**Background**

A consumer brand sells novelty gifts for desks and living rooms. It wants a life-size, see-through right hand that seems to play the piano: someone claps, music starts, and the thumb and fingers tap in the air. The works should show through the clear body. The hand will be made under contract by a toy moulder.

**Goals**

- A clap about 1 m away starts one of six stored piano pieces.
- All five digits tap while the music plays, each at least 1.5 times a second on fresh cells. They need not hit the right notes, but they must not all move together.
- Each digit's tip moves at least 12 mm, so that the playing is seen across a desk.
- The hand stands on its own wrist.
- Holding a digit still while it plays does no damage. Neither does a push of 10 N on any digit's tip.

**Constraints**

- Volume: 50,000 a year.
- Size: at most 200 mm high and 150 mm wide.
- Mass: at most 300 g with cells.
- Supply: 3 V from two AA cells (IEC LR6, up to 14.5 mm across and 50.5 mm long), and 1.8 W in play.
- Cells sit behind a cover that needs a tool, and its fastener stays with it. A reversed cell does no harm.
- Use is indoors and dry.
- Cost: about 15 dollars in the shop, so no more than 5 dollars ex works without cells.
- The maker moulds plastic and assembles by hand with screwdrivers, hand presses and soldering irons. Its line can't measure or adjust anything, so timing has to come right from the way the pieces fit. Moulds with side slides cost extra and need a good reason.

## Design

## What the digits ask for

The middle finger is the most curled, with its tip only 50 mm from its pin, so 12 mm of travel needs 14°. I take 20° for the fingers and 15° for the thumb.

The hard load is the push. The index tip is 62 mm from its pin. If whatever lifts the finger acts 8 mm from the pin, 10 N at the tip becomes 10 × 62 / 8 = 78 N inside the hand. That sizes the shafts and seats; playing in air needs under 1 N.

## One motor, and how its turn reaches five knuckles

| Choice | Taken | Rejected, and why |
|---|---|---|
| Drive | one motor and a camshaft | Five actuators: the 0.6 A budget, less 0.2 A for sound, leaves 0.08 A each. Five drivers and their leads also strain the 5 dollars. |
| Reduction, 96 to 1 | worm 1:26, then spur 10:37 | One worm stage: a 96-tooth wheel of module 0.6 is 57.6 mm across, in a palm under 50 deep. |
| Cams to fingers | push rods | Cams at the knuckles: the pins lie between 96 and 114 mm high and splay from −13° to 1°, so no straight shaft passes them all. |
| Stroke | cam lifts, spring strikes | Cam drives both ways: a blocked stroke would load the gears. |

The cost aim settles the first row. It also makes the four fingers share one lever, one pin and one spring design.

The motor is a 3 V can, 23.8 mm across. It stands upright above the cells, and the worm turns the drive into the crosswise camshaft. At 6,000 rpm the camshaft makes 62 rpm. Little finger, ring finger and thumb have two lobes, so 2.1 taps a second; middle and index have three, so 3.1. The lobes are unevenly spaced.

## From cam to fingertip

Each rod stands on a cam of 10 mm base circle and lifts a heel 8 mm in front of the knuckle pin. The lift is 2 × 8 × sin 10° = 2.8 mm. A coil spring behind the pin makes the stroke. At 0.2 N/mm, pressed from 10.6 to between 8.5 and 6.2 mm, it gives 0.4 to 0.9 N.

The thumb lies too low and too far out for a rod. It is a bell crank whose tail rests directly on the fifth cam.

At mid-swing a spring gives 0.65 N at 6.7 mm, or 4.4 N mm. On the steepest cam flank that asks 2.6 mN m of the shaft. Five such flanks at once would ask 13 mN m before friction; with the lobes as spaced I estimate 12 greased and 25 dry. The motor's 1 mN m × 96 × about 0.34 efficiency gives 33.

## A finger that is held, and a finger that is pushed

A finger that is held down blocks its cam, and would stall the motor. The cam gear therefore drives through six 30° ramps, pressed together by a spring: 4.9 mm × 1.37 N/mm = 6.7 N. I estimate slip at 34 mN m greased, 72 dry and 120 at worst; the motor stalls near 165. The cams are all on the far side of the clutch, so a slip doesn't disturb their pattern.

A pushed fingertip bears on the camshaft, a 3 mm square stainless bar. The worst place is the little finger's cam, 4 mm outside its bearing: 75 N × 4 mm over 3.2 mm³ across the corners is 94 MPa, well under the steel's yield of at least 205. Two bearings are in the back shell and two in the gear frame, whose lugs stand on rests in the shell. The index finger's pin bears in two cheeks 2.2 mm thick: 39 N / (2 × 2.2) = 9 MPa each.

## Timing that can't be set wrong

A square bore fits four ways round, and the line can't measure an angle. So each cam and the clutch hub has a dog, 1.6 wide and 1.5 long, or a notch for its neighbour's. A turned piece stands on a dog, and the stack covers the groove for the last E-clip.

All four finger cams are low at one angle. A rib on the ring cam then points at the palm, and that is when the rods are laid in.

## Clear halves, and what the moulds ask

At 50,000 a year shells, levers and gears are moulded. A hollow, curled finger can't be moulded in one piece, but its curl lies in one plane. Split along that plane, both halves draw without slides. Polycarbonate would be stronger for the shells but dearer, so they are clear ABS.

| Pieces | Material | Process |
|---|---|---|
| Back and palm shells (wall 1.8), ten digit halves (1.5), gear frame, bracket, bearing cap, wrist cap, door | clear ABS | injection moulding, draft 0.6° inside and 2° on the skins |
| Finger levers, thumb lever and crank, rods, collar, worm, cam gear | acetal | injection moulding |
| Idler gear, clutch hub | PA6, to run against acetal | injection moulding |
| Five cams | clear PC | injection moulding |
| Camshaft | stainless steel 304 | sawn from drawn square bar, ends turned |
| Return and clutch springs | stainless steel 304 | coiled |
| Cell springs | spring steel, nickel plated | coiled |
| Cell contacts | steel DC01, nickel plated | stamped flat |
| Board | FR4 | etched and soldered |

Motor, speaker, microphone, switch, pins, E-clips, plugs and 20 screws are bought. Dry indoor use asks for no seals. Each finger's halves pinch its lever by 0.05 mm at neck, stem and cross pins, which takes out the play.

## Cells, sound and wires

The cells lie across the wrist, which puts their 46 g at the foot. As drawn the bay takes the largest cells: it is 14.6 mm high for their 14.5, which the mould must hold, and leaves 3.6 mm for the spring. Shoulders about 0.5 mm proud of each plus plate hold a reversed cell's flat end off it, and the board also blocks reversed supply. The door has two hooks and one necked screw, which can't drop out.

Motor and speaker run straight from the cells. A converter holds the voice chip and microphone at 3.3 V while the motor starts. Five pairs of wire end in plugs of two, three and six ways, so none fits the wrong socket. No wire enters a digit. The digits only accompany the music, so there is no encoder.

A socket for a stand's peg is moulded in the palm.

## Putting it together

The back shell lies open and is the jig. Speaker, microphone and switch go in first, then the four fingers, each built with its lever and spring. Gear frame, motor, camshaft and rods follow, and two screws through the bracket close them in. Then come idler, bearing cap, board, wrist cap and plugs, thumb, and the palm shell with five screws. Cells and door are last. For repair, the palm shell comes off and the wires unplug from the board, which is glued in.

## Check against the brief

| Target | Verdict |
|---|---|
| Clap at 1 m, six pieces | To be tested; I expect it to trip at a peak of about 90 dB |
| 1.5 taps a second, not together | Met: 2.1 at the slowest digits, at rated motor speed; cams of two lobes can't keep step with cams of three |
| 12 mm at the tip | Met: about 17 at the thumb, and 16 at the middle finger, which doesn't fall fully between its closest lobes |
| Stands on its wrist | Met by estimate: 60 g of digits 25 mm forward move the centre of mass 6 mm, and the foot reaches 25 |
| Held digit | To be tested; slip depends on the grease |
| 10 N on a tip | Not shown for the thumb's pin seat, and to be tested; see below |
| 200 × 150 mm | Met: about 175 × 130 |
| 300 g | Met by estimate: about 250. My budget was 220, and shells and digits came out heavier |
| 3 V, 1.8 W | To be tested: 0.4 A for the motor and 0.2 A for sound |
| Cell cover, reversed cell | Met: the screw's 2.2 mm thread can't drop through the door's 1.9 mm hole, and the shoulders keep a reversed cell's circuit open |
| No adjusting, slides only with reason | Met: dogs clock the cams; thumb lever, worm and bracket need slides for their cross holes |
| 5 dollars | Not costed, so the parts list must be priced before tooling; one motor, shared finger parts, ABS shells and flat contacts serve it |

The weakest spot is the thumb's pin seat. With 10 N sideways on the tip I estimate a local peak of 44 MPa, and the ABS yields at about 45. That is no margin for an estimate, so it stays open. A thicker fork takes room from the cam. Before release either the cam must give that room, or the back shell must change to polycarbonate, which yields at about 60; then samples must be pushed. The worm wheel has straight teeth against a thread that leans 5.7°. That keeps its mould simple, but contact is nearly a point, so wear needs a running test.

design.py (build123d, millimetres) builds the pieces and their assembly, and ends with product, the parts list, where each made piece names the folder of its shop programs. Its other words: bodies: what moves as one, the first standing still; joins: how the copies of a body hold; joints: a tree, each at 0 in the pose drawn; holds_by: the pair that keeps a setting, or hand, or load; stops: copies that meet at the end of a range; couples: gears, screws, belts and cables; followers: pushed along until they touch; springs: their two ends; cables: drawn only; order: each copy with the way it comes from, and how far; show: about six seconds of the product at work; in_place: wound, tied or threaded where it sits; yearly: how many are made in a year; spec: the ratings, loads, sizes and flows of such a product; drives: what moves each axis; tools: tool points with their payload. Part 1 of 3:

FILE: design.py
"""Clear piano-playing hand: a clap starts a tune, one motor turns five cams, and the digits tap."""

import math
from bisect import bisect
from functools import cache
from itertools import accumulate

from build123d import *


def sin(a):
    return math.sin(math.radians(a))


def cos(a):
    return math.cos(math.radians(a))


def tan(a):
    return math.tan(math.radians(a))


PALM, BACK = 1, -1
BOTH = (1, -1)
DRAFT, SKIN_DRAFT, LEAD_IN = 0.6, 2, 0.3
RIB, CHEEK, FORK_CHEEK = 1.2, 1.4, 2.2
LINE_WIDTH, LINE_DEPTH = 0.8, 0.4
GATE_POCKET = (2, 0.6)  # wide and deep: room for a gate's vestige in a face that bears

# ST2.2 tapping screws (ISO 7049) and their bosses; 2 mm pins (ISO 8742 grooved) and knurled axles
SCREW, PILOT, SCREW_HOLE, HEAD_ROOM = 2.2, 1.8, 2.4, 4.7
BOSS, TUBE, SPIGOT, SPIGOT_SEAT = 4.7, 7.2, 0.8, 4.9
PIN, PIN_PRESS, PIN_SNUG, PIN_SLIP, PIN_SEAT = 2, 1.95, 1.98, 2.12, 2.2
KNUCKLE_PIN, THUMB_PIN, IDLER_PIN = 14, 16, 24

# Shells. A row: rim point on the little-finger side (x, z), rim point on the thumb side (x, z),
# then depth, fullness and hollow of the palm, and of the back
WALL, SHELL_REACH = 1.8, 28
HAND_ROWS = [
    (-34, -3, 34, -3, 25, 2.8, 0, 25, 2.8, 0),
    (-34, 25, 34, 25, 25, 2.8, 0, 25, 2.8, 0),
    (-35, 36, 34, 36, 25, 2.8, 0, 25, 2.8, 0),
    (-38, 45, 39, 46, 25, 2.7, 0.5, 24.5, 2.9, 0),
    (-43, 54, 46, 55, 26, 2.7, 2, 24, 3, 1),
    (-47, 64, 50, 65, 26, 2.7, 4, 23, 3.2, 2.5),
    (-49, 73, 53, 75, 25, 2.7, 5, 22.5, 3.5, 4),
    (-50, 80, 54, 84, 24, 2.7, 5, 22, 3.8, 5),
    (-50, 85, 48, 93, 22, 2.7, 4, 22, 4.2, 4),
    (-50, 90, 39, 103, 19, 2.8, 2.5, 21.5, 4.6, 2),
    (-50, 96, 35, 114, 15, 3.2, 1, 21.5, 4.8, 0),
    (-50, 103, 33, 125, 13, 3.8, 0, 21, 4.8, 0),
    (-50, 114, 33, 136, 12, 3.8, 0, 20.5, 4.8, 0),
]
HOLLOW_AT = {PALM: -0.1, BACK: 0.8}
KNUCKLE_LINE, KNUCKLE_ROUND, KNUCKLE_DRAFT = [(-60, 96), (-32, 112.5), (-4, 123), (18, 125.5), (44, 122)], 4, 3
# A finger's mouth in the end wall: its two sides, its reach into the palm and into the back, and its corner radius
MOUTHS = {"little": (-8.4, 9.4, 8.8, 16.8, 7.5), "ring": (-8.9, 9.6, 9.1, 16.9, 7), "middle": (-8.5, 10.6, 8.7, 15.4, 7), "index": (-11.5, 11.5, 9.5, 17.2, 9)}
CREASES = [[(-29, 98), (-16, 103), (-4, 110)], [(-1, 100), (6, 107), (17, 110)], [(15, 102), (6, 91), (2, 78)], [(29, 108), (28, 95), (39, 85.5)],
           [(30.5, 105.5), (29.5, 99.5), (33, 92.5)], [(2, 99.5), (9, 101), (16, 107)], [(-32, 107), (-29, 104), (-28, 101)]]
PALM_RING, PALM_RING_AT = 7, (-19, 82)
WRIST_PANEL = (14.6, 8.3)
# Ribs inside the palm: x, z, width, height, and the y of their tops
PALM_RIBS = [(-17.7, 86.5, 14.4, RIB, -14), (-2, 96, 27, RIB, -11.5), (-31, 78, 9, RIB, -16), (-27, 75.5, RIB, 6, -16.5), (-31, 59, RIB, 10, -14),
             (-17, 17.5, RIB, 9, -20.3), (17, 17.5, RIB, 9, -20.3)]
SHELL_SCREWS = [(-27, 24.5), (27, 24.5), (-28, 85), (8.3, 113), (41, 65)]
POST_TOP, POST_FLOOR = 5.5, 1.8
DOWEL_AT, DOWEL, DOWEL_POST = (35, 50), 2, 4.6
STAND_AT, STAND_BORE, STAND_DEPTH, STAND_OVAL = (0, 47), 3.5, -17, (4.4, 5.2)
WINDOW_X, WINDOW = 13.7, (10, 3.2)

# Fingers. Knuckle: x, z, splay, and lean toward the palm as drawn
LIFTED, STRUCK = 5, 25
PAST_LIFTED, PAST_STRUCK = 3, 1  # degrees to the stops
KNUCKLE_Y = 8
KNUCKLES = {"little": (-38.5, 96, -13, LIFTED), "ring": (-20.5, 106, -10, STRUCK), "middle": (-3.5, 114, 1, STRUCK), "index": (20, 114, 0, LIFTED)}
# Lengths of the three bones, bends between them, half widths and half depths at root, both joints and tip, places of the two screws
FINGERS = {
    "little": ((33, 19, 19), (33, 50), (8.5, 9.2, 9.5, 8.8), (9, 9, 8.5, 8), (28, 9)),
    "ring": ((40, 22, 22), (70, 40), (8.6, 10.4, 10.2, 9), (9.5, 10, 9, 8), (32, 11)),
    "middle": ((41, 23, 28), (75, 60), (10, 10.5, 9.4, 8.6), (10, 10, 9, 8), (32, 11)),
    "index": ((33, 21, 21), (33, 50), (11, 10.4, 9.8, 9), (10, 10, 9, 8), (28, 10)),
}
DIGIT_WALL, FINGER_FULLNESS = 1.5, 2.6
ROOT_AT, ROOT_ROUND, NAIL = 7, 7, 14
WRINKLE, WRINKLE_FAN, ROOT_CREASES = 7, 16, (17, 20)  # over the first joint, and under the first bone
HEAD_SEAT = 3.2
COLLAR, COLLAR_WIDTH = 9, 9
STEM, CROSS_AT, CROSS, CROSS_LENGTH = (4.4, 3.2), 20, 3, 11
NECK, NECK_END = 6, 9.5
GRIP = 0.05  # by which a finger's halves pinch the lever's cross pins, neck and stem
HEEL_KNOB, HEEL_WIDTH = 3, 6
SPRING_ARM, SPRING_RIDGE, SPRING_PEG, HEEL_TIP = 6.7, 0.5, 4.8, (8.6, 3.2)
STOP_BAR = 2.4
BOX_FLOOR, BOX_STEP, BOX_TOP, FORK_TOP, SIDE_PLAY = -7, -4, 3, 5.6, 0.15
ROD, ROD_PLAY, ROD_HEAD, ROD_TOE = (3.2, 3), 0.15, (6, 3.7), 1.6
LITTLE_GUIDE = -13
RETURN_SPRING = {"wire": 0.3, "outer": 3.4, "active_coils": 12, "free_length": 10.6}

# Thumb. A row: inner rim point, outer rim point (across, along), half depth, fullness
THUMB = (39, 81, 35, 20)
THUMB_SWING = 15
THUMB_ROWS = [(-15, 15, 12, 15, 11.5, 2.4), (-15.5, 23, 10.5, 25, 11.5, 2.4), (-15.5, 30, 9, 34, 11, 2.4), (-13.5, 36, 7.5, 43, 10.5, 2.4),
              (-14, 40, 4.5, 50, 10.5, 2.4), (-17.5, 43, -1.5, 55, 10, 2.4), (-21, 50, -7.5, 59.5, 9, 2.4), (-23, 56, -12, 64, 7.5, 2.4)]
THUMB_DOMES = (8, 5.5)
SOCKET_ROWS = {PALM: [(-16.5, 12.5, 17, 12.5, 19, 2.8), (-17.5, 40, 17, 40, 28, 2.8)], BACK: [(-16.5, 12.5, 17, 12.5, 11.8, 2.4), (-17.5, 40, 17, 40, 10.5, 2.4)]}
SOCKET_ROUND = 9
THUMB_SCREWS, THUMB_PEG = [(-1.5, 16), (-3, 39)], (-14, 55)
THUMB_DISC, THUMB_CREASE, THUMB_NAIL = 17, [(-20, 41), (2, 58)], [(-4, 59), (-11, 58.5), (-17, 68)]
THUMB_WRINKLES = [[(-8.5, 37), (-3, 33.5), (2.5, 40)], [(-13.5, 26.5), (-10, 26), (-5, 28)]]
THUMB_HUB, THUMB_HUB_WIDTH, THUMB_PLATE, THUMB_NECK = 7, 12, 3.6, 8
THUMB_BLADE = [(-4, 0), (4, 0), (4, 10), (6, 13), (6, 23), (-9, 21), (-9, 13), (-4, 10)]
CRANK_FACE, CRANK_THICK, CRANK_PEG_AT, CRANK_PEG = -12.2, 2.8, (-3.8, 1.4), 1.6
THUMB_WEB = (2.2, 8)
CRANK_NOSE_X, CRANK_NOSE = 27.9, 4
THUMB_STOP_AT = (28, 70)
THUMB_CHEEK, THUMB_SILL, THUMB_BOX_Y, THUMB_GUSSET, ROOT_FILLET, CAM_ROOM = {PALM: 7, BACK: 8}, 2.2, 9.8, (12, 19), 0.8, 0.8

# Gearing, 96 to 1; teeth. The spur pair meshes with a contact ratio of 1.4, and 1.25 with all its bearings' play taken up
MODULE, PRESSURE, THINNING, BACKLASH = 0.6, 20, 0.12, 0.15
WORM_PITCH_D, WORM_LENGTH, WHEEL_TEETH, PINION_TEETH, GEAR_TEETH, SHIFT, FACE = 6, 8, 26, 10, 37, 0.35, 3
CAM_Z = 73
IDLER_Y = -(WORM_PITCH_D + MODULE * WHEEL_TEETH) / 2
SPUR_CENTRES = MODULE * (PINION_TEETH + GEAR_TEETH) / 2
IDLER_Z = CAM_Z - math.sqrt(SPUR_CENTRES**2 - IDLER_Y**2)
MESH_ANGLE = math.degrees(math.asin(IDLER_Y / SPUR_CENTRES))
WORM_Z = 59.5
GEAR_X, GEAR_SLEEVE = 4.7, (9.6, 2)

# Clutch. The gear slides on a round seat, so only its mesh resists that. It rides out against 7.5 N, and slips at
# 34 mN m greased (friction 0.1), 72 dry (0.3) and 120 at worst (0.4)
CLUTCH, CLUTCH_THICK, CLUTCH_START, CLUTCH_TEETH, CLUTCH_TOOTH, CLUTCH_RAMP = 11, 1.3, 1.4, 6, 0.6, 30
CLUTCH_SPRING = {"wire": 0.7, "outer": 8.7, "active_coils": 3, "free_length": 11.8}

# Camshaft. A cam: angles of its lobes from the top toward the palm, and the angle over which each rises
SQUARE, CAM_BORE, JOURNAL, JOURNAL_FIT, JOURNAL_SEAT, CAM_BASE, CAM_WIDTH = 3, 3.1, 7, 7.15, 7.25, 10, 3
SHOULDER, END_PLAY = 8.6, 0.2
CLIP, CLIP_GROOVE, SHAFT_TAIL, SHAFT_CHAMFER = (6, 0.6, 1.94), (2.3, 0.65), 1.4, 0.6  # E-clips DIN 6799, size 2.3
CAMS = {"little": ((0, 165), 60), "ring": ((85, 225), 70), "middle": ((64, 153, 243), 52), "index": ((0, 105, 210), 52), "thumb": ((0, 215), 70)}
THUMB_CAM_X, CAM_SPLIT_X = 28.5, -25
# Along one flat of the shaft, each piece has a dog or a notch for its neighbour's: width, length, and height over the axis.
DOG, DOG_PLAY = (1.6, 1.5, 3), 0.2
DOG_END_ROOM = 0.7  # past a dog's tip in a hub, so that only the hubs' faces close the stack
# All four finger cams are low within 10 of ALL_LOW. The timing rib then points at the palm, and the rods are laid in
ALL_LOW, TIMING_RIB = 298, (1, 4.5, 4.3)
BEARING_X, BEARING_RIB, BEARING_HALF = (-31, 24.3), 2.2, 6.6
CAP_X, CAP_SCREW_Z, CAP_POST_TOP, CAP_THICK, CAP_WIDTH, CAP_PEG = -28, 62, 4, 1.6, 9, 1.5
CAP_PEG_Z = CAM_Z + BEARING_HALF - 1.2

# Size 260 motor and its frame
MOTOR_D, MOTOR_LENGTH, MOTOR_Z, MOTOR_NOSE, MOTOR_SHAFT_OUT = 23.8, 26.9, 24.5, (6.15, 1.6), 15
MOTOR_TAIL, MOTOR_BLOCK, MOTOR_TAGS = (10, 2), (14, 4), [(-5, -7), (5, -7)]
MOTOR_TOP = MOTOR_Z + MOTOR_LENGTH
MOTOR_COLLAR = (22, 3.5, 6)
FRAME_WALL, LUG_X, LUG = 1.4, 10.8, 2
LUG_EDGE, LUG_STEP, LUG_PAD = 6.5, 3, (77, 82)
FRAME_SCREWS = [(-15.8, 40), (15.8, 40)]  # beside the motor, not in front of it
FRAME_PEGS, FRAME_POST_TOP, EAR = [(-14.8, 49), (14.8, 49)], 6, 2.2
IDLER_END, IDLER_BEARING = LUG_X - LUG / 2 - END_PLAY, 6.5
GUIDE_Z, GUIDE_SPAN, GUIDE = 87, (-21, 24), (2.4, 3.5)

# Electrics
BOARD, BOARD_AT = (34, 14, 1.6), (14.7, -4.5, 54)
# Keyed sockets of 1.25 pitch (Hirose DF13, 2 A on 28 AWG), no two alike: ways, and the middle of their pins on the board
SOCKETS = {"loom": (6, (2.6, 8.5)), "cell": (3, (7.1, 10.1)), "motor": (2, (7.1, 4.1))}
PLUG_PITCH, SOCKET_BODY, SOCKET_END, SOCKET_WALL, SOCKET_DEPTH, PLUG_TOP = 1.25, (-2.2, 1.2, 4.3), 1.45, 0.5, 3.2, 5.7
SOCKET_PIN, SOCKET_HOLE, PLUG_GRIP = (0.4, 2.3), 0.6, 0.02
TAPE, TAPE_Y, TAPE_OVER, TAPE_LEG = (8, 1.6), -9, (4, 1.8), 22
SPEAKER, SPEAKER_AT, SPEAKER_RIM, SPEAKER_DEPTH = 27, (0, 21, 34), 1.6, 5.2
GRILLE_HOLE, GRILLE_PITCH = 1.8, 4.5
SWITCH, SWITCH_AT, KNOB, SWITCH_TRAVEL = (8, 7, 20), (-26, 13.5, 46), (3, 8), 3
SWITCH_FLOOR, PROP_PLAY = 1.5, 0.05
SWITCH_PROP = (-5, 7, 17)  # its web from the switch's middle, the width of its flanges, and the span between them
MICROPHONE, MICROPHONE_AT = (8, 4), (25, 14, 34)

# Wrist cap, with the bay for two IEC LR6 (AA) cells
CELL, CELL_Y, CELL_Z = (14.3, 50.3), 7.3, 9.1
DOOR_Z, DOOR_THICK, DOOR = 0.3, 1.6, (56, 31)
PLATE_Z, PLATE_TOP = DOOR_Z + DOOR_THICK, 3.6
BAY, BAY_ROOF, BAY_CORNER = (55, 29.5), 16.5, 2.2
DOOR_SCREW, DOOR_NECK, DOOR_HOLE, DOOR_BOSS = 9.5, (1.5, 4), 1.9, 7
DOOR_SCREW_Y, HOOK_X, HOOK_Y, HOOK, HOOK_TOE = -18.6, 5, 18.3, (5, 1.4), 1.2
STRIP, STRIP_WIDTH, CONTACT_Z = 0.3, 5.6, 3
TAG, TAG_TOP, TAG_HOLE, TAG_HOLE_Z, BRIDGE_BAR = 3, 19.9, 1, 18.8, 3.5
BARB, BARB_Z = 0.25, (17.8, 18.5)
PIP_WAY, PIP_GUARD, POLE_MARK, POLE_MARK_AT = 6, 0.5, (3.2, 0.9, 0.3), (19, 11.3)
CONTACT_X = BAY[0] / 2 - (BAY_ROOF - PLATE_Z) * tan(DRAFT)
CELL_SPRING = {"wire": 0.5, "outer": 5.5, "active_coils": 3, "free_length": 7.1}  # 3.7 N on the shortest cell, 6 on the longest
CELL_SPRING_LENGTH = 2 * (CONTACT_X - STRIP) - CELL[1]


# Places

def station(x, z, splay, *_):
    """Frame of a knuckle: X along its pin, Z along the digit."""
    return Pos(x, 0, z) * Rot(0, splay, 0)


def finger_place(name):
    return station(*KNUCKLES[name]) * Pos(0, KNUCKLE_Y, 0) * Rot(KNUCKLES[name][3], 0, 0)


def spot(place, x, y, z):
    return (place * Pos(x, y, z)).position


def level(y):
    """Sketch plane at y, with the product's x and z; it faces the palm."""
    return Plane.XZ.offset(-y)


MID_LEAN = (LIFTED + STRUCK) / 2
THUMB_PLACE = station(*THUMB) * Rot(THUMB[3], 0, 0)
BOARD_PLACE = Plane(BOARD_AT, x_dir=(0, 0, 1), z_dir=(1, 0, 0)).location
NOSE_AT = spot(THUMB_PLACE.inverse(), CRANK_NOSE_X, -(CAM_BASE + CRANK_NOSE) / 2, CAM_Z)
SPRING_REACH = SPRING_ARM + RETURN_SPRING["outer"] / 2
SPRING_SEAT = BOX_FLOOR + (KNUCKLE_Y + SPRING_REACH) * tan(DRAFT)


def rod_top(lean):
    return -KNUCKLE_Y * sin(lean - MID_LEAN) - HEEL_KNOB / 2


def rod_length(name):
    """From the head's face to the middle of the round foot."""
    _, z, splay, _ = KNUCKLES[name]
    return rod_top(STRUCK) + (z - CAM_Z - CAM_BASE / 2 - ROD[1] / 2) / cos(splay)


def rod_place(name):
    return station(*KNUCKLES[name]) * Pos(0, 0, rod_top(KNUCKLES[name][3]))


def cam_lift(name):
    if name == "thumb":
        nose = spot(THUMB_PLACE * Rot(-THUMB_SWING, 0, 0), *NOSE_AT)
        return math.hypot(nose.Y, nose.Z - CAM_Z) - (CAM_BASE + CRANK_NOSE) / 2
    return (rod_top(LIFTED) - rod_top(STRUCK)) * cos(KNUCKLES[name][2])


def cam_x(name):
    """Middle of a cam: under its rod, and clear of the worm."""
    if name == "thumb":
        return THUMB_CAM_X
    x, z, splay, _ = KNUCKLES[name]
    x -= (z - CAM_Z - CAM_BASE / 2 - 3) * tan(splay)
    return min(x, -WORM_PITCH_D / 2 - MODULE - CAM_WIDTH / 2 - 0.6) if name == "middle" else x


def on_heel(turn, y=SPRING_ARM, z=SPRING_RIDGE):
    """A point of a lever's rear heel, as a rule the ridge that bears on the spring, with the digit turned from the middle of its swing."""
    return spot(Rot(turn, 0, 0), 0, y, z)


def spring_length(lean):
    return on_heel(lean - MID_LEAN).Z - SPRING_SEAT


def spring_place(name):
    return station(*KNUCKLES[name]) * Pos(0, KNUCKLE_Y + on_heel(KNUCKLES[name][3] - MID_LEAN).Y, SPRING_SEAT)


def finger_joints(name):
    """Knuckle, both joints and tip, each with the heading of the bone that ends there."""
    lengths, bends = FINGERS[name][:2]
    joints = [(Vector(0, 0), 0)]
    for length, heading in zip(lengths, accumulate((0, *bends))):
        joints.append((joints[-1][0] + Vector(-sin(heading), cos(heading)) * length, heading))
    return joints


def finger_screws(name):
    (tip, heading), (first, second) = finger_joints(name)[3], FINGERS[name][4]
    return [(0, first), (tip.X + second * sin(heading), tip.Y - second * cos(heading))]


def socket_place(name):
    """X runs along a socket's pins, across the board."""
    return BOARD_PLACE * Pos(*SOCKETS[name][1], BOARD[2]) * Rot(0, 0, 90)


def socket_pins(ways):
    return [((ways - 1) / 2 - k) * PLUG_PITCH for k in range(ways)]


THUMB_SEAT = on_heel(THUMB_SWING / 2) - Vector(0, 0, spring_length(STRUCK))
THUMB_SPRING_PLACE = station(*THUMB) * Pos(THUMB_SEAT)
THUMB_HEEL_TILT = THUMB[3] - THUMB_SWING / 2
CRANK_AT_STOP = Plane(THUMB_PLACE * Rot(-THUMB_SWING - PAST_LIFTED, 0, 0) * level(CRANK_FACE - CRANK_THICK).location)
CLUTCH_SPRING_X = cam_x("middle") + CAM_WIDTH / 2
CLUTCH_SPRING_LENGTH = GEAR_X - GEAR_SLEEVE[1] - CLUTCH_SPRING_X
CAM_SPAN = (cam_x("little") - CAM_WIDTH / 2, cam_x("thumb") + CAM_WIDTH / 2)
SHAFT_SPAN = tuple(x + u * (CLIP[1] + SHAFT_TAIL) for x, u in zip(CAM_SPAN, (-1, 1)))


# Plain features

def peg(start, end, d, d_end=None):
    """A round pin or cone between two points."""
    way = Vector(end) - Vector(start)
    if d_end is None:
        return Solid.make_cylinder(d / 2, way.length, Plane(start, z_dir=way))
    return Solid.make_cone(d / 2, d_end / 2, way.length, Plane(start, z_dir=way))


def post(x, z, d, top, root):
    """A round boss along Y, d across at its top, with draft."""
    return peg((x, top, z), (x, root, z), d, d + 2 * abs(root - top) * tan(DRAFT))


def cored(mouth, floor, d):
    """A deep hole, d across at its mouth, with draft."""
    return peg(mouth, floor, d, d - 2 * (Vector(floor) - Vector(mouth)).length * tan(DRAFT))


def lead_in(mouth, inward, d):
    """The chamfer at the mouth of a bore."""
    return peg(mouth, Vector(mouth) + Vector(inward) * (LEAD_IN + 0.1), d + 2 * LEAD_IN, d - 0.2)


def dowel(root, tip, d):
    """A moulded peg with a chamfered tip."""
    neck = Vector(tip) - (Vector(tip) - Vector(root)).normalized() * LEAD_IN
    return peg(root, neck, d) + peg(neck, tip, d, d - 2 * LEAD_IN)


def rib(x, z, width, height, top, root):
    """A rib along Y, width by height at its top, with draft."""
    depth = abs(root - top)
    grow = depth * tan(DRAFT) * (1 if root > top else -1)
    width, height = (width, height) if root > top else (width - 2 * grow, height - 2 * grow)
    return Solid.make_wedge(width, depth, height, -grow, -grow, width + grow, height + grow, Plane((x - width / 2, min(top, root), z - height / 2)))


def block(xs, ys, zs):
    return Solid.make_box(*(abs(b - a) for a, b in (xs, ys, zs)), Plane((min(xs), min(ys), min(zs))))


def gate_pocket(x):
    """A shallow slot in the end of a hub that starts at x, on the side below its axis."""
    return block((x, x + GATE_POCKET[1]), (-GATE_POCKET[0] / 2, GATE_POCKET[0] / 2), (0, -JOURNAL))


def fork(span, y, z, d):
    """Seat for a pin along X that is laid in from the palm side, through a flared mouth."""
    r = d / 2
    side = [(0, r), (LEAD_IN - r, r), (-r - LEAD_IN, r + 2 * LEAD_IN), (-d, r + 2 * LEAD_IN)]
    mouth = Face(Wire.make_polygon([(span[0], y + dy, z + u * dz) for u in BOTH for dy, dz in side[::u]]))
    return peg((span[0], y, z), (span[1], y, z), d) + Solid.extrude(mouth, (span[1] - span[0], 0, 0))


def rod_way(name):
    """A rod's slot, flared where the two halves of a guide meet."""
    w, d = (size / 2 + ROD_PLAY for size in ROD)
    edge = [(w, -d), (w, -2 * LEAD_IN), (w + LEAD_IN, 0), (w, 2 * LEAD_IN), (w, d)]
    with BuildPart() as slot:
        with BuildSketch(Plane.XY.offset(BOX_FLOOR + 1)):
            Polygon(*edge, *[(-x, -y) for x, y in edge], align=None)
        extrude(amount=-rod_length(name) - BOX_FLOOR - 4)
    return station(*KNUCKLES[name]) * slot.part


# Sculpted skins

def evened(rows, count):
    """Rows at even steps, on smooth curves through the given ones."""
    gaps = [(math.dist(a[:2], b[:2]) + math.dist(a[2:4], b[2:4])) / 2 for a, b in zip(rows, rows[1:])]
    rates = [[(v - u) / g for u, v in zip(a, b)] for a, b, g in zip(rows, rows[1:], gaps)]
    slopes = [rates[0], *([(p * h + q * g) / (g + h) if p * q else 0 for p, q in zip(a, b)] for a, b, g, h in zip(rates, rates[1:], gaps, gaps[1:])), rates[-1]]
    run, out = [0, *accumulate(gaps)], []
    for i in range(count + 1):
        k = min(bisect(run, run[-1] * i / count), len(gaps)) - 1
        t, g = (run[-1] * i / count - run[k]) / gaps[k], gaps[k]
        out.append(tuple((1 + 2 * t) * (1 - t) ** 2 * a + t * (1 - t) ** 2 * g * p + t * t * (3 - 2 * t) * b + t * t * (t - 1) * g * q
                         for a, b, p, q in zip(rows[k], rows[k + 1], slopes[k], slopes[k + 1])))
    return out


@cache
def arch(row, spans):
    """Points of a half section from rim to rim, at even distances: a superellipse with draft, and a hollow in its crown."""
    ax, ay, bx, by, high, full, hollow, hollow_at = (*row, 0, 0)[:8]
    middle, across, half = Vector(ax + bx, ay + by) / 2, Vector(bx - ax, by - ay).normalized(), math.hypot(bx - ax, by - ay) / 2
    fine = []
    for k in range(241):
        c, s = -cos(k * 0.75), sin(k * 0.75)
        r = (abs(c) ** full + abs(s) ** full) ** (-1 / full)
        fine.append((c * r * (half - tan(SKIN_DRAFT) * high * s * r), s * r * (high - hollow * math.exp(-8 * (c * r - hollow_at) ** 2))))
    run = [0, *accumulate(math.dist(p, q) for p, q in zip(fine, fine[1:]))]
    points = []
    for j in range(spans + 1):
        i = min(bisect(run, run[-1] * j / spans), 240) - 1
        t = (run[-1] * j / spans - run[i]) / (run[i + 1] - run[i])
        u, h = (p + (q - p) * t for p, q in zip(fine[i], fine[i + 1]))
        points.append(middle + across * u + Vector(0, 0, h))
    return points


def sunk(arches, depth):
    """The same sections, depth under the surface."""
    out = []
    for i, points in enumerate(arches):
        across = (points[-1] - points[0]).normalized()
        ahead, section = Vector(0, 0, 1).cross(across), []
        for j, p in enumerate(points):
            inward = across if j == 0 else -across if j == len(points) - 1 else ahead.cross(points[j + 1] - points[j - 1]).normalized()
            way = arches[min(i + 1, len(arches) - 1)][j] - arches[max(i - 1, 0)][j]
            section.append(p + inward * depth * min(math.hypot(1, way.dot(inward) / way.dot(ahead)), 1.6))
        out.append(section)
    return out


def domed(points, depth):
    """Sections that close an end over depth."""
    middle, ahead = (points[0] + points[-1]) / 2, Vector(0, 0, 1).cross(points[-1] - points[0]).normalized()
    return [[middle + (p - middle) * cos(a) + ahead * depth * sin(a) for p in points] for a in (17, 34, 50, 66, 81)]


def skin(rows, plane, side, depth=0, domes=(0, 0), steps=21, spans=10):
    """A smooth half body on one side of the parting plane, depth under the outer surface. It runs a little past the plane, and past open ends."""
    arches = sunk([arch(row, spans) for row in evened(rows, steps)], depth)
    if domes == (0, 0):
        arches[0], arches[-1] = [p - Vector(0, depth / 2) for p in arches[0]], [p + Vector(0, depth / 2) for p in arches[-1]]
    arches = (domed(arches[0], depth - domes[0])[::-1] if domes[0] else []) + arches + (domed(arches[-1], domes[1] - depth) if domes[1] else [])
    wires, past = [], 0.4 + depth / 4
    for points in arches:
        across, crown = (points[-1] - points[0]).normalized(), max(p.Z for p in points)
        points = [Vector(p.X, p.Y, side * (p.Z - past * (1 - p.Z / crown) ** 2)) for p in points]
        pace = sum((q - p).length for p, q in zip(points, points[1:])) / spans
        ends = [(across * tan(SKIN_DRAFT) + Vector(0, 0, way * side)).normalized() * pace for way in BOTH]
        wires.append(Wire([Edge.make_spline(points, ends, parameters=list(range(spans + 1)), scale=False), Edge.make_line(points[-1], points[0])]))
    return plane.location * Solid.make_loft(wires)


@cache
def hand_skin(side, depth=0):
    rows = [[*r[:4], *(r[4:7] if side == PALM else r[7:]), HOLLOW_AT[side]] for r in HAND_ROWS]
    return skin(rows, Plane.XZ, side, depth, steps=25, spans=18)


def past_knuckles(side, under):
    """All that lies beyond the knuckles' line, or a line under it. Its floor falls away from the parting plane."""
    way = Vector(0, -side, -tan(KNUCKLE_DRAFT))
    with BuildPart() as past:
        with BuildSketch(Plane.XZ):
            with BuildLine():
                Spline(*KNUCKLE_LINE)
                Polyline(KNUCKLE_LINE[-1], (KNUCKLE_LINE[-1][0], 150), (KNUCKLE_LINE[0][0], 150), KNUCKLE_LINE[0])
            make_face()
        extrude(amount=SHELL_REACH + 4, dir=way)
    return Pos(-way * 2 - Vector(0, 0, under)) * past.part


@cache
def hand_body(side, depth=0):
    """The skin, closed at the knuckles by an end wall with a rounded edge."""
    with BuildPart() as body:
        add(hand_skin(side, depth))
        add(past_knuckles(side, depth), mode=Mode.SUBTRACT)
        fillet(max(body.faces().sort_by(Axis.Z)[-1].edges(), key=lambda edge: edge.length), KNUCKLE_ROUND - depth)
    return body.part


@cache
def finger_skin(name, side, depth=0):
    _, bends, widths, depths, _ = FINGERS[name]
    joints = finger_joints(name)

    def row(point, heading, along, pad, back, width):
        middle, out = point + Vector(-sin(heading), cos(heading)) * along, Vector(cos(heading), sin(heading))
        a, b = middle - out * pad, middle + out * back
        return a.X, a.Y, b.X, b.Y, width, FINGER_FULLNESS

    rows = [row(*joints[0], ROOT_AT + ROOT_ROUND, depths[0], depths[0], widths[0])]
    for k, bend in enumerate(bends, 1):
        (point, heading), d = joints[k], depths[k]
        reach = d * tan(bend / 2) + 3
        rows.append(row(point, heading, -reach, d, d - 0.4, widths[k] - 0.1))
        rows.append(row(point, heading + bend / 2, 0, d / cos(bend / 2), d + 0.2, widths[k]))
        rows.append(row(point, heading + bend, reach, d - 0.2, d - 0.6, widths[k] - 0.3))
    rows.append(row(*joints[3], 1 - depths[3], depths[3], depths[3] - 0.4, widths[3]))
    return skin(rows, Plane.YZ, side, depth, (ROOT_ROUND, depths[3] - 1))


@cache
def thumb_skin(side, depth=0):
    return skin(THUMB_ROWS, Plane.XZ, side, depth, THUMB_DOMES)


def beyond(plane, side, reach):
    """A slab on the far side of a parting plane."""
    return plane.location * block((-80 - reach, 80 + reach), (-20 - reach, 150 + reach), (0, -side * reach))


def hollow(room, plane, side, inside):
    """All that a half shell leaves free toward its parting plane."""
    return (room + beyond(plane, side, 20)) - inside


def half_shell(outer, room, plane, side, inside, recesses, notches):
    """A skin, hollowed round the ribs and bosses that stand inside it, less what is let into it."""
    with BuildPart() as shell:
        add([outer, beyond(plane, side, 10)])
        add(hollow(room, plane, side, inside), mode=Mode.SUBTRACT)
        add([*notches, *recesses], mode=Mode.SUBTRACT)
    return shell.part


def moulded_lines(lines, floor, plane, side):
    """Shallow grooves in a skin, along lines drawn on its parting plane."""
    with BuildPart() as grooves:
        extrude(plane.location * lines, amount=SHELL_REACH, dir=plane.z_dir * side)
        add(floor, mode=Mode.SUBTRACT)
    return grooves.part.solids()


# Palm and back

def spring_nest(y, floor, top):
    """Three ribs of the back shell round the foot of a return spring, behind a pin at y."""
    side = RETURN_SPRING["outer"] / 2 + 0.95
    return [*(rib(u * side, (top + floor - 0.5) / 2, 1.3, top - floor + 0.5, y + COLLAR / 2 + 0.5, SHELL_REACH) for u in BOTH),
            rib(0, floor + 0.8, 2 * side, 2.6, y + SPRING_REACH + 0.4, SHELL_REACH)]


def knuckle_box(side, name):
    """Cheeks that carry a knuckle pin, the floor that guides the rod and seats the spring, and a stop under and over the lever's rear heel."""
    root, meet, bottom = -side * SHELL_REACH, KNUCKLE_Y - PIN_SEAT / 2, BOX_FLOOR - CHEEK
    top, thick, high = (0, FORK_CHEEK, FORK_TOP) if side == BACK else (meet, CHEEK, BOX_TOP)
    cheek = COLLAR_WIDTH / 2 + SIDE_PLAY + (0.1 if side == BACK else 0) + thick / 2
    with BuildPart() as box:
        add([rib(u * cheek, (bottom + high) / 2, thick, high - bottom, top, root) for u in BOTH])
        add(rib(0, BOX_FLOOR - CHEEK / 2, 2 * cheek + thick, CHEEK, top, root))
        if side == BACK:
            add(rib(0, BOX_STEP + 6, 20, 12, meet, -1), mode=Mode.SUBTRACT)
            add(fork((-10, 10), KNUCKLE_Y, 0, PIN_SEAT), mode=Mode.SUBTRACT)
            add(spring_nest(KNUCKLE_Y, BOX_FLOOR, on_heel(LIFTED - PAST_LIFTED - MID_LEAN).Z))
            add(rib(0, on_heel(STRUCK + PAST_STRUCK - MID_LEAN, *HEEL_TIP).Z + STOP_BAR / 2, 2 * cheek, STOP_BAR, KNUCKLE_Y + SPRING_ARM, root))
        else:
            add(rib(0, BOX_STEP + 0.3 - 5, 20, 10, 0, meet + 1), mode=Mode.SUBTRACT)
        if name == "little":
            wide = ROD[0] / 2 + 1.6
            add(rib(0, LITTLE_GUIDE - CHEEK / 2, 2 * wide + CHEEK, CHEEK, 0, root))
            add([rib(u * wide, (LITTLE_GUIDE + BOX_FLOOR - 0.5 - CHEEK) / 2, CHEEK, BOX_FLOOR - 0.5 - LITTLE_GUIDE + CHEEK, 0, root) for u in BOTH])
    return station(*KNUCKLES[name]) * box.part - rod_way(name)


def thumb_keepers():
    """Two ribs of the palm that keep the thumb's pin in its fork."""
    cheek = THUMB_HUB_WIDTH / 2 + SIDE_PLAY + CHEEK / 2
    return [station(*THUMB) * rib(u * cheek, 0, CHEEK, THUMB_CHEEK[PALM], -PIN_SEAT / 2, -SHELL_REACH) for u in BOTH]


@cache
def thumb_fork():
    """Cheeks for the thumb's pin, boxed in by the floor of its spring and by a web behind the lever's heel.
    The web runs on as a gusset on the inner side, and into the shell's wall on the outer."""
    top, root, half = -PIN_SEAT / 2, SHELL_REACH, THUMB_CHEEK[BACK] / 2
    cheek, floor = THUMB_HUB_WIDTH / 2 + SIDE_PLAY + FORK_CHEEK / 2, THUMB_SEAT.Z - (SPRING_REACH - top) * tan(DRAFT)
    heel, far, past = HEEL_WIDTH / 2 + 0.6, cheek + THUMB_GUSSET[0], cheek + THUMB_GUSSET[0] + 1
    with BuildPart() as box:
        add(rib(0, half - CHEEK / 2, 2 * far, CHEEK, top, root))
        with BuildSketch():
            Polygon((-past, top), (past, top), (past, THUMB_SILL), (cheek, THUMB_SILL), (heel, THUMB_BOX_Y), (-heel, THUMB_BOX_Y), (-cheek, THUMB_SILL), (-cheek, 0),
                    (-far, THUMB_GUSSET[1]), (-far, root), (-past, root), align=None)
        extrude(amount=2 * half, mode=Mode.SUBTRACT)
        add([rib(u * cheek, (half + floor - CHEEK) / 2, FORK_CHEEK, half - floor + CHEEK, top, root) for u in BOTH])
        add(rib(0, floor - CHEEK / 2, 2 * cheek, CHEEK, top, root))
        with BuildSketch(Plane.YZ):
            Polygon((top, -half), (top, floor - 3), (THUMB_SILL, floor - 3), (THUMB_SILL, -half - 1.5), align=None)
        extrude(amount=far, both=True, mode=Mode.SUBTRACT)
        add(spring_nest(0, floor, floor + 4.5))
        add(fork((-10, 10), 0, 0, PIN_SEAT), mode=Mode.SUBTRACT)
    face, sweep_d = CAM_SPAN[1] + CAM_ROOM, CAM_BASE + 2 * (cam_lift("thumb") + CAM_ROOM)
    cam_room = [peg((face - 8, 0, CAM_Z), (face, 0, CAM_Z), sweep_d), peg((face, 0, CAM_Z), (face + 1.5, 0, CAM_Z), sweep_d, CLIP[0] + 2 * CAM_ROOM)]
    return station(*THUMB) * box.part - cam_room


def switch_prop():
    """A channel that stands on the palm. Its two flanges bear behind the switch, and take the push on its knob."""
    (x, y, z), top = SWITCH_AT, SWITCH_AT[1] - SWITCH[1] - PROP_PLAY
    web, flange, span = SWITCH_PROP
    return [rib(x + web, z, RIB, span + RIB, top, -SHELL_REACH), *(rib(x + web + flange / 2, z + u * span / 2, flange, RIB, top, -SHELL_REACH) for u in BOTH)]


@cache
def back_inside():
    root = SHELL_REACH
    with BuildPart() as ribs:
        add([knuckle_box(BACK, name) for name in KNUCKLES] + [thumb_fork()])
        # Camshaft bearings, and the stepped rests that take the rods' thrust from the gear frame's lugs
        add([rib(x, CAM_Z, BEARING_RIB, 2 * BEARING_HALF, -JOURNAL_SEAT / 2, root) - fork((x - 3, x + 3), 0, CAM_Z, JOURNAL_SEAT) for x in BEARING_X])
        add(dowel((BEARING_X[0], -2, CAP_PEG_Z), (BEARING_X[0], -JOURNAL_SEAT / 2 - CAP_THICK, CAP_PEG_Z), CAP_PEG))
        for u in BOTH:
            add([rib(u * LUG_X, CAM_Z - 1, LUG - 0.3, 16, LUG_EDGE + LUG_STEP, root), rib(u * LUG_X, CAM_Z - 2.3, LUG - 0.4, 4.5, LUG_EDGE + 0.1, root)])
        # Seats of speaker, microphone and switch
        x, y, z = SPEAKER_AT
        add(post(x, z, SPEAKER + 3, y - 2, root) - post(x, z, SPEAKER + 0.3, y, y - 3) - post(x, z, SPEAKER - 2, root + 1, y - 1))
        x, y, z = MICROPHONE_AT
        add(post(x, z, MICROPHONE[0] + 2.8, y - MICROPHONE[1], root) - post(x, z, MICROPHONE[0], y, y - 5) - post(x, z, MICROPHONE[0] - 2, root + 1, y - 1))
        x, y, z = SWITCH_AT
        add(rib(x, z, SWITCH[0] + 3.2, SWITCH[2] + 3.2, y - 3.5, root) - rib(x, z, SWITCH[0] + 0.3, SWITCH[2] + 0.3, y, y - 4))
        # Screw bosses and dowel
        bosses = [(*at, POST_TOP) for at in SHELL_SCREWS] + [(*at, FRAME_POST_TOP) for at in FRAME_SCREWS] + [(CAP_X, CAP_SCREW_Z, CAP_POST_TOP)]
        add([post(x, z, BOSS, top, root) for x, z, top in bosses] + [post(*DOWEL_AT, DOWEL_POST, 0, root)])
        add([cored((x, top, z), (x, root, z), PILOT) for x, z, top in bosses] + [cored((DOWEL_AT[0], 0, DOWEL_AT[1]), (DOWEL_AT[0], root, DOWEL_AT[1]), DOWEL + 0.15)], mode=Mode.SUBTRACT)
    return ribs.part.solids()


@cache
def palm_inside():
    root = -SHELL_REACH
    with BuildPart() as ribs:
        add([knuckle_box(PALM, name) for name in KNUCKLES] + thumb_keepers() + switch_prop())
        add([post(x, z, TUBE, POST_TOP + SPIGOT, root) for x, z in SHELL_SCREWS])
        add([peg((x, POST_TOP, z), (x, POST_TOP + 1, z), SPIGOT_SEAT) for x, z in SHELL_SCREWS], mode=Mode.SUBTRACT)
        add([peg((x, POST_TOP - POST_FLOOR - 1, z), (x, POST_TOP + 1, z), SCREW_HOLE) for x, z in SHELL_SCREWS], mode=Mode.SUBTRACT)
        add([post(*DOWEL_AT, DOWEL + 1, 0, root), dowel((DOWEL_AT[0], -1, DOWEL_AT[1]), (DOWEL_AT[0], 2.5, DOWEL_AT[1]), DOWEL)])
        # Ribs that hold the gear frame on its rests, and those that stiffen the palm
        add([rib(u * LUG_X, (LUG_PAD[0] + PALM_RIBS[1][1]) / 2, RIB, PALM_RIBS[1][1] - LUG_PAD[0], -LUG_EDGE - 0.05, root) for u in BOTH])
        add([rib(*sizes, root) for sizes in PALM_RIBS])
        add(post(*STAND_AT, STAND_BORE + 3, STAND_DEPTH + 1.5, root))
        # Hollow post that stops the crank when the thumb is pushed back
        stop = post(*THUMB_STOP_AT, TUBE, CRANK_FACE, root) - post(*THUMB_STOP_AT, TUBE - 2 * RIB, root - 1, CRANK_FACE + 1)
        add(split(stop, CRANK_AT_STOP, mode=Mode.PRIVATE))
    return ribs.part.solids()


@cache
def hand_recesses(side):
    """What is let into a shell from outside."""
    out = -side * (SHELL_REACH + 2)
    cuts = [rib(u * WINDOW_X, PLATE_TOP - 0.1 + WINDOW[1] / 2, *WINDOW, -side * 19, out) for u in BOTH]
    if side == PALM:
        with BuildSketch() as creases:
            for points in CREASES:
                SlotArc(Edge.make_three_point_arc(*points), LINE_WIDTH)
            with Locations(STAND_AT):
                Ellipse(*STAND_OVAL)
                Ellipse(*(r - LINE_WIDTH for r in STAND_OVAL), mode=Mode.SUBTRACT)
            with Locations(PALM_RING_AT):
                Circle(PALM_RING / 2)
                Circle(PALM_RING / 2 - LINE_WIDTH, mode=Mode.SUBTRACT)
            with Locations((0, -2)):
                RectangleRounded(WRIST_PANEL[0], 2 * (WRIST_PANEL[1] + 2), 1.5)
                RectangleRounded(WRIST_PANEL[0] - 2 * LINE_WIDTH, 2 * (WRIST_PANEL[1] + 2 - LINE_WIDTH), 1.5 - LINE_WIDTH, mode=Mode.SUBTRACT)
                Rectangle(30, 30, align=(Align.CENTER, Align.MAX), mode=Mode.SUBTRACT)
        cuts += moulded_lines(creases.sketch, hand_skin(PALM, LINE_DEPTH), Plane.XZ, PALM)
        return cuts + [post(x, z, HEAD_ROOM, POST_TOP - POST_FLOOR, out) for x, z in SHELL_SCREWS] + [post(*STAND_AT, STAND_BORE, STAND_DEPTH, out)]
    # Grille, sound hole, and the well and slot of the switch's knob, which stays clear of a floor that the hand falls on
    x, y, z = SPEAKER_AT
    grille = [(x + ring * GRILLE_PITCH * cos(k * 60 / ring), z + ring * GRILLE_PITCH * sin(k * 60 / ring)) for ring in (1, 2) for k in range(6 * ring)]
    cuts += [post(*at, GRILLE_HOLE, y + 0.5, out) for at in [(x, z), *grille]] + [post(MICROPHONE_AT[0], MICROPHONE_AT[2], GRILLE_HOLE, MICROPHONE_AT[1] + 0.5, out)]
    x, y, z = SWITCH_AT
    return cuts + [rib(x, z, SWITCH[0], SWITCH[2], y + SWITCH_FLOOR, out) + rib(x, z, KNOB[0] + 0.8, KNOB[0] + SWITCH_TRAVEL + 1, y - 0.5, out)]


def finger_mouth(side, name):
    left, right, front, rear, corner = MOUTHS[name]
    far = -front if side == PALM else rear
    with BuildPart() as mouth:
        with BuildSketch() as outline:
            corners = [(x - u * abs(y) * tan(1), y) for x, u in ((left, -1), (right, 1)) for y in (0, far)[::u]]
            Polygon(*corners[::-side], align=None)
            fillet([v for v in outline.vertices() if abs(v.Y) > 1], corner)
            with Locations(((left + right) / 2, side)):
                Rectangle(right - left, 2)
        extrude(amount=18, dir=(0, 0, 1))
    return station(*KNUCKLES[name]) * mouth.part


@cache
def hand_room(side):
    """The hollow of a shell, with the fingers' mouths through its end wall, and fillets round the root of the thumb's fork."""
    with BuildPart() as room:
        add(hand_body(side, WALL))
        if side == BACK:
            add(thumb_fork(), mode=Mode.SUBTRACT)
            wall = room.faces().filter_by(GeomType.BSPLINE).edges()
            fillet([edge for edge in wall if edge in room.edges(Select.LAST) and edge.center().Y > 1], ROOT_FILLET)
        add([finger_mouth(side, name) for name in KNUCKLES])
    return room.part


@cache
def hand_notches(side):
    """The mouths for thumb and wrist cap."""
    socket = station(*THUMB) * skin(SOCKET_ROWS[side], Plane.XZ, side, domes=(SOCKET_ROUND, 0), steps=8)
    return [socket, block((-40, 40), (-30, 30), (-8, 0))]


def make_back_shell():
    return half_shell(hand_body(BACK), hand_room(BACK), Plane.XZ, BACK, back_inside(), hand_recesses(BACK), hand_notches(BACK))


def make_palm_shell():
    return half_shell(hand_body(PALM), hand_room(PALM), Plane.XZ, PALM, palm_inside(), hand_recesses(PALM), hand_notches(PALM))


# Digits: each is a shell that takes the screws' threads, and a cover that takes their heads

COVER, SHELL = 1, -1
DIGIT_REACH = 14


def pillar(plane, at, d, top, root):
    """A round boss or hole square to a parting plane, with draft."""
    return peg(plane.from_local_coords((*at, top)), plane.from_local_coords((*at, root)), d, d + 2 * abs(root - top) * tan(DRAFT))


def drilling(plane, at, d, start, end):
    return peg(plane.from_local_coords((*at, start)), plane.from_local_coords((*at, end)), d)


def screw_boss(plane, at, side, gap=0):
    """One half of a screw joint. Without a gap the halves meet in a spigot."""
    if side == SHELL:
        top = -gap if gap else SPIGOT
        return pillar(plane, at, BOSS, top, -DIGIT_REACH) - cored(*(plane.from_local_coords((*at, h)) for h in (top, -DIGIT_REACH)), PILOT)
    tube = pillar(plane, at, TUBE, gap, DIGIT_REACH) - drilling(plane, at, SCREW_HOLE, gap, HEAD_SEAT + 1)
    return tube if gap else tube - drilling(plane, at, SPIGOT_SEAT, 0, SPIGOT)


def stem_notch():
    """Tight on the lever's neck, and flared where the two halves meet."""
    w, d = (STEM[0] - GRIP) / 2, (NECK - GRIP) / 2
    edge = [(w, d), (2 * LEAD_IN, d), (0, d + LEAD_IN), (-2 * LEAD_IN, d), (-w, d)]
    with BuildPart() as notch:
        with BuildSketch(Plane.XY.offset(ROOT_AT - 1)):
            Polygon(*edge, *[(-x, -y) for x, y in edge], align=None)
        extrude(amount=5)
    return notch.part


@cache
def finger_inside(name, side):
    """Screw bosses, and the boss that bears on the lever's stem. Its socket is sized at the mouth, and has the cross pin's taper."""
    mouth = (side * (STEM[0] - GRIP) / 2, 0, CROSS_AT)
    with BuildPart() as bosses:
        add([screw_boss(Plane.YZ, at, side) for at in finger_screws(name)])
        add(pillar(Plane.YZ, (0, CROSS_AT), CROSS + 2.4, mouth[0], side * DIGIT_REACH))
        add([cored(mouth, (side * DIGIT_REACH, 0, CROSS_AT), CROSS - GRIP), lead_in(mouth, (side, 0, 0), CROSS - GRIP)], mode=Mode.SUBTRACT)
    return bosses.part.solids()


@cache
def finger_recesses(name, side):
    with BuildSketch() as lines:
        for (point, heading), bend in zip(finger_joints(name)[1:], FINGERS[name][1]):
            with Locations(Pos(point) * Rot(0, 0, heading + bend / 2)):
                with Locations((-1, 0)):
                    Rectangle(26, LINE_WIDTH)
        (_, bends, _, depths, _), point = FINGERS[name], finger_joints(name)[1][0]
        with Locations(*(Pos(point) * Rot(0, 0, bends[0] / 2 + u * WRINKLE_FAN) * Pos(depths[1], 0) for u in BOTH), *((-depths[0], along) for along in ROOT_CREASES)):
            SlotOverall(WRINKLE, LINE_WIDTH)
        (tip, heading), back = finger_joints(name)[3], depths[3]
        with Locations(Pos(tip) * Rot(0, 0, heading)):
            SlotArc(Edge.make_three_point_arc((back + 1.5, -NAIL), (back - 2.6, -NAIL / 2), (back - 1.5, 1)), LINE_WIDTH)
    heads = [pillar(Plane.YZ, at, HEAD_ROOM, HEAD_SEAT, DIGIT_REACH) for at in finger_screws(name) if side == COVER]
    return moulded_lines(lines.sketch, finger_skin(name, side, LINE_DEPTH), Plane.YZ, side) + heads


def make_finger(name, side):
    return half_shell(finger_skin(name, side), finger_skin(name, side, DIGIT_WALL), Plane.YZ, side, finger_inside(name, side), finger_recesses(name, side), [stem_notch()])


def neck_notch():
    return block((-THUMB_NECK / 2 - 0.1, THUMB_NECK / 2 + 0.1), (-THUMB_PLATE / 2 - 0.08, THUMB_PLATE / 2 + 0.08), (5, 11))


@cache
def thumb_inside(side):
    with BuildPart() as bosses:
        add([screw_boss(Plane.XZ, THUMB_SCREWS[0], side, THUMB_PLATE / 2), screw_boss(Plane.XZ, THUMB_SCREWS[1], side)])
        add(pillar(Plane.XZ, THUMB_PEG, DOWEL_POST if side == SHELL else DOWEL + 1, 0, side * DIGIT_REACH))
        if side == COVER:
            add(dowel((THUMB_PEG[0], -1, THUMB_PEG[1]), (THUMB_PEG[0], 2.5, THUMB_PEG[1]), DOWEL - 0.1))
        else:
            add(cored((THUMB_PEG[0], 0, THUMB_PEG[1]), (THUMB_PEG[0], DIGIT_REACH, THUMB_PEG[1]), DOWEL + 0.05), mode=Mode.SUBTRACT)
    return bosses.part.solids()


@cache
def thumb_recesses(side):
    with BuildSketch() as lines:
        SlotCenterPoint(sum(map(Vector, THUMB_CREASE), Vector()) / 2, THUMB_CREASE[1], LINE_WIDTH)
        for points in [THUMB_NAIL, *(THUMB_WRINKLES if side == COVER else [])]:
            SlotArc(Edge.make_three_point_arc(*points), LINE_WIDTH)
        with Locations(THUMB_SCREWS[1]):
            Circle(THUMB_DISC / 2)
            Circle(THUMB_DISC / 2 - LINE_WIDTH, mode=Mode.SUBTRACT)
    heads = [pillar(Plane.XZ, at, HEAD_ROOM, HEAD_SEAT, DIGIT_REACH) for at in THUMB_SCREWS if side == COVER]
    return moulded_lines(lines.sketch, thumb_skin(side, LINE_DEPTH), Plane.XZ, side) + heads


def make_thumb(side):
    return half_shell(thumb_skin(side), thumb_skin(side, DIGIT_WALL), Plane.XZ, side, thumb_inside(side), thumb_recesses(side), [neck_notch()])

# Levers and rods

def spring_heel(tilt, swing):
    """A lever's rear heel. Its back lies flat on the stop, and the spring's end coil is pushed tight onto the root of its peg."""
    heel, (tip, top) = Plane.YZ.rotated((-tilt, 0, 0)), HEEL_TIP
    bore = RETURN_SPRING["outer"] - 2 * RETURN_SPRING["wire"]
    root, neck, point = (heel.from_local_coords((SPRING_ARM, SPRING_RIDGE - down)) for down in (-0.5, 0.4, SPRING_PEG))
    with BuildPart() as arm:
        with BuildSketch(heel):
            Polygon((0, SPRING_RIDGE + 1.4), (SPRING_ARM, SPRING_RIDGE), (tip, SPRING_RIDGE + 0.4), HEEL_TIP, (0, top + tip * tan(swing / 2 + PAST_STRUCK)), align=None)
        extrude(amount=HEEL_WIDTH / 2 - 0.1, both=True)
        add([peg(root, neck, bore + 0.04), peg(neck, point, bore + 0.04, 1)])
    return arm.part


def make_finger_lever():
    """Collar, stem with cross head, a front heel for the rod and a rear one for the spring."""
    with BuildPart() as lever:
        with BuildSketch(Plane.YZ):
            Circle(COLLAR / 2)
        extrude(amount=COLLAR_WIDTH / 2, both=True, taper=1)
        with BuildSketch(Plane.YZ):
            edge = [(NECK / 2, 0), (NECK / 2, NECK_END), (STEM[1] / 2, CROSS_AT - CROSS), (STEM[1] / 2, CROSS_AT)]
            Polygon(*edge, *[(-y, z) for y, z in edge[::-1]], align=None)
            with Locations((0, CROSS_AT)):
                Circle(CROSS / 2 + 0.8)
        extrude(amount=STEM[0] / 2, both=True)
        with BuildSketch(Plane.XZ):
            tip, thin = CROSS_LENGTH / 2, CROSS / 2 - (CROSS_LENGTH - STEM[0]) / 2 * tan(DRAFT)
            edge = [(tip, 0), (tip, thin - LEAD_IN), (tip - LEAD_IN, thin), (STEM[0] / 2, CROSS / 2)]
            with Locations((0, CROSS_AT)):
                Polygon(*edge, *[(-x, z) for x, z in edge[::-1]], align=None)
        revolve(axis=Axis((0, 0, CROSS_AT), (1, 0, 0)))
        # Heels
        with BuildSketch(Plane.YZ.rotated((-MID_LEAN, 0, 0))):
            SlotCenterPoint((-KNUCKLE_Y / 2 - 1.5, 1.1), (-KNUCKLE_Y, 0), HEEL_KNOB)
        extrude(amount=HEEL_WIDTH / 2 - 0.1, both=True)
        add(spring_heel(MID_LEAN, STRUCK - LIFTED))
        for side in BOTH:
            add(peg((side * 0.9, 0, 0), (side * 5, 0, 0), COLLAR - 2.3, COLLAR - 2.1) - peg((side * 0.9, 0, 0), (side * 5, 0, 0), PIN + 2.4, PIN + 2.2), mode=Mode.SUBTRACT)
        add([peg((-5, 0, 0), (5, 0, 0), PIN_PRESS), *(lead_in((u * COLLAR_WIDTH / 2, 0, 0), (-u, 0, 0), PIN_PRESS) for u in BOTH)], mode=Mode.SUBTRACT)
    return lever.part


def make_rod(name):
    """Push rod. Its round foot lies along the camshaft; the middle one has a toe, as its cam stands clear of the worm."""
    length, splay = rod_length(name), KNUCKLES[name][2]
    foot = Plane((0, 0, -length), x_dir=(0, 1, 0), z_dir=(cos(splay), 0, sin(splay)))
    with BuildPart() as rod:
        with BuildSketch(Plane.XZ):
            w, head = ROD[0] / 2, ROD_HEAD[0] / 2
            half = [(head, 0), (head, 1.6 - ROD_HEAD[1]), (w + 0.6, -ROD_HEAD[1]), (w, -ROD_HEAD[1]), (w, -length - 3)]
            Polygon(*[(-x, z) for x, z in half], *half[::-1], align=None)
            if name == "middle":
                Polygon((-w, 2.6 - length), (-w - ROD_TOE, 0.6 - length), (-w - ROD_TOE, -length - 3), (-w, -length - 3), align=None)
        extrude(amount=ROD[1] / 2, both=True)
        with BuildSketch(foot):
            Rectangle(2 * ROD[1], 5, align=(Align.CENTER, Align.MAX))
            Circle(ROD[1] / 2, mode=Mode.SUBTRACT)
        extrude(amount=5, both=True, mode=Mode.SUBTRACT)
    return rod.part


def thumb_pin_way(side):
    end = side * THUMB_HUB_WIDTH / 2
    return peg((0, 0, 0), (end, 0, 0), PIN_PRESS) + lead_in((end, 0, 0), (-side, 0, 0), PIN_PRESS)


def make_thumb_lever():
    """Blade that the thumb's halves clamp, hub, the heel for the spring, and the post that carries the crank."""
    with BuildPart() as lever:
        with BuildSketch(Plane.XZ) as blade:
            Polygon(*THUMB_BLADE, align=None)
            fillet([v for v in blade.vertices() if v.Y > 12], 2)
            with Locations(THUMB_SCREWS[0]):
                Circle(SCREW_HOLE / 2, mode=Mode.SUBTRACT)
        extrude(amount=THUMB_PLATE / 2, both=True)
        add(peg((-THUMB_HUB_WIDTH / 2, 0, 0), (THUMB_HUB_WIDTH / 2, 0, 0), THUMB_HUB - 2))
        add(spring_heel(THUMB_HEEL_TILT, THUMB_SWING))
        # Post
        add([post(0, 0, BOSS, CRANK_FACE, 0), post(*CRANK_PEG_AT, CRANK_PEG + 1.2, CRANK_FACE, 0), rib(CRANK_PEG_AT[0] / 2, CRANK_PEG_AT[1] / 2, 3, 1.6, CRANK_FACE, 0),
             rib(0, 0, *THUMB_WEB, CRANK_FACE, 0)])
        add(dowel(*((CRANK_PEG_AT[0], CRANK_FACE + y, CRANK_PEG_AT[1]) for y in (1, -CRANK_THICK)), CRANK_PEG))
        add(cored((0, CRANK_FACE, 0), (0, -THUMB_HUB / 2 + 1, 0), PILOT), mode=Mode.SUBTRACT)
        add([thumb_pin_way(side) for side in BOTH], mode=Mode.SUBTRACT)
    return lever.part


def make_thumb_crank():
    """The thumb's tail: a nose toward the cam, and a flat that meets the palm's stop."""
    front = CRANK_FACE - CRANK_THICK
    with BuildPart() as crank:
        with BuildSketch(level(CRANK_FACE)) as outline:
            Polygon((4.4, 5), (-5.8, 4), (-5.8, -3.5), (-10.5, -8.5), (-1.5, -16), (3, -11), (5, -2), align=None)
            fillet(outline.vertices(), 3)
        extrude(amount=CRANK_THICK)
        with BuildSketch(level(front)):
            Circle(4)
            Circle(2.8, mode=Mode.SUBTRACT)
        extrude(amount=0.8)
        add(peg((NOSE_AT.X, CRANK_FACE - 1, NOSE_AT.Z), NOSE_AT, CRANK_NOSE))
        add(Pos(NOSE_AT) * Rot(-90, 0, 0) * Solid.make_sphere(CRANK_NOSE / 2, angle1=0))
        add([drilling(level(front), (0, 0), SCREW_HOLE, -3, 2), drilling(level(front), CRANK_PEG_AT, CRANK_PEG + 0.15, -3, 2)], mode=Mode.SUBTRACT)
    return crank.part


def make_spring(spring, length):
    with BuildPart() as coil:
        with BuildSketch():
            Circle(spring["outer"] / 2)
            Circle(spring["outer"] / 2 - spring["wire"], mode=Mode.SUBTRACT)
        extrude(amount=length)
    return coil.part


# Gearing and camshaft

def gear_outline(teeth, first, thinning, shift=0, addendum=1, dedendum=1.25):
    """Involute teeth; the first points at the angle first."""
    pitch = MODULE * teeth / 2
    base, tip, root = pitch * cos(PRESSURE), pitch + MODULE * (addendum + shift), pitch - MODULE * (dedendum - shift)
    involute = lambda r: math.sqrt((r / base) ** 2 - 1) - math.acos(base / r)
    half = lambda r: math.degrees((MODULE * (math.pi / 2 + 2 * shift * tan(PRESSURE)) - thinning) / (2 * pitch) + involute(pitch) - involute(max(r, base)))
    polar = lambda r, a: (r * cos(a), r * sin(a))
    radii = [root + (tip - root) * k / 6 for k in range(7)]
    edges = []
    for k in range(teeth):
        a, step = first + 360 * k / teeth, 360 / teeth
        edges += [Edge.make_spline([polar(r, a - half(r)) for r in radii]), Edge.make_three_point_arc(polar(tip, a - half(tip)), polar(tip, a), polar(tip, a + half(tip))),
                  Edge.make_spline([polar(r, a + half(r)) for r in radii[::-1]]), Edge.make_three_point_arc(polar(root, a + half(root)), polar(root, a + step / 2), polar(root, a + step - half(root)))]
    return Face(Wire(edges))


def worm_bore():
    return peg((0, 0, 0), (0, 0, MOTOR_TOP + MOTOR_SHAFT_OUT - WORM_Z), PIN_SNUG) + lead_in((0, 0, 0), (0, 0, 1), PIN_SNUG)


def make_worm():
    """Single start, right hand. It is a light press on the motor's shaft, which bottoms in its blind bore."""
    lead, tip, root = math.pi * MODULE, WORM_PITCH_D / 2 + MODULE, WORM_PITCH_D / 2 - 1.25 * MODULE
    gap = lambda r: lead / 4 + THINNING / 2 + (r - WORM_PITCH_D / 2) * tan(PRESSURE)
    first = (IDLER_Z - WORM_Z + lead / 2 + lead / 4) % lead - 2 * lead
    with BuildSketch(Plane.XZ) as section:
        Polygon((root, -gap(root)), (tip + 0.1, -gap(tip + 0.1)), (tip + 0.1, gap(tip + 0.1)), (root, gap(root)), align=None)
    turn = Solid.sweep(section.sketch.face(), Wire([Edge.make_helix(lead, lead, WORM_PITCH_D / 2)]), is_frenet=True)
    with BuildPart() as worm:
        with BuildSketch():
            with Locations(Rot(0, 0, 30)):
                Circle(tip)
        extrude(amount=WORM_LENGTH)
        for k in range(round(WORM_LENGTH / lead) + 3):
            add(Pos(0, 0, first + k * lead) * turn, mode=Mode.SUBTRACT)
        add(worm_bore(), mode=Mode.SUBTRACT)
    return worm.part


def idler_relief():
    """The bore is straight under the pinion, and opens out from there."""
    return peg((IDLER_END - IDLER_BEARING, 0, 0), (-IDLER_END, 0, 0), PIN_SLIP, PIN_SLIP + 0.22) + lead_in((-IDLER_END, 0, 0), (1, 0, 0), PIN_SLIP + 0.2)


def make_idler():
    """Worm wheel and pinion in one. The pinion's teeth are full; the cam gear's give the backlash."""
    with BuildPart() as idler:
        extrude(Plane.YZ.offset(-FACE / 2) * gear_outline(WHEEL_TEETH, 180 / WHEEL_TEETH, THINNING), amount=FACE, dir=(1, 0, 0))
        extrude(Plane.YZ.offset(FACE / 2) * gear_outline(PINION_TEETH, 90 + MESH_ANGLE, 0, SHIFT, dedendum=1.5), amount=GEAR_X + FACE / 2 + 0.5, dir=(1, 0, 0))
        add([peg((0, 0, 0), (-IDLER_END, 0, 0), 5, 4.7), peg((GEAR_X + FACE, 0, 0), (IDLER_END, 0, 0), 4.3, 4.2)])
        add([peg((IDLER_END - IDLER_BEARING, 0, 0), (IDLER_END, 0, 0), PIN_SLIP), idler_relief(), gate_pocket(-IDLER_END)], mode=Mode.SUBTRACT)
    return idler.part
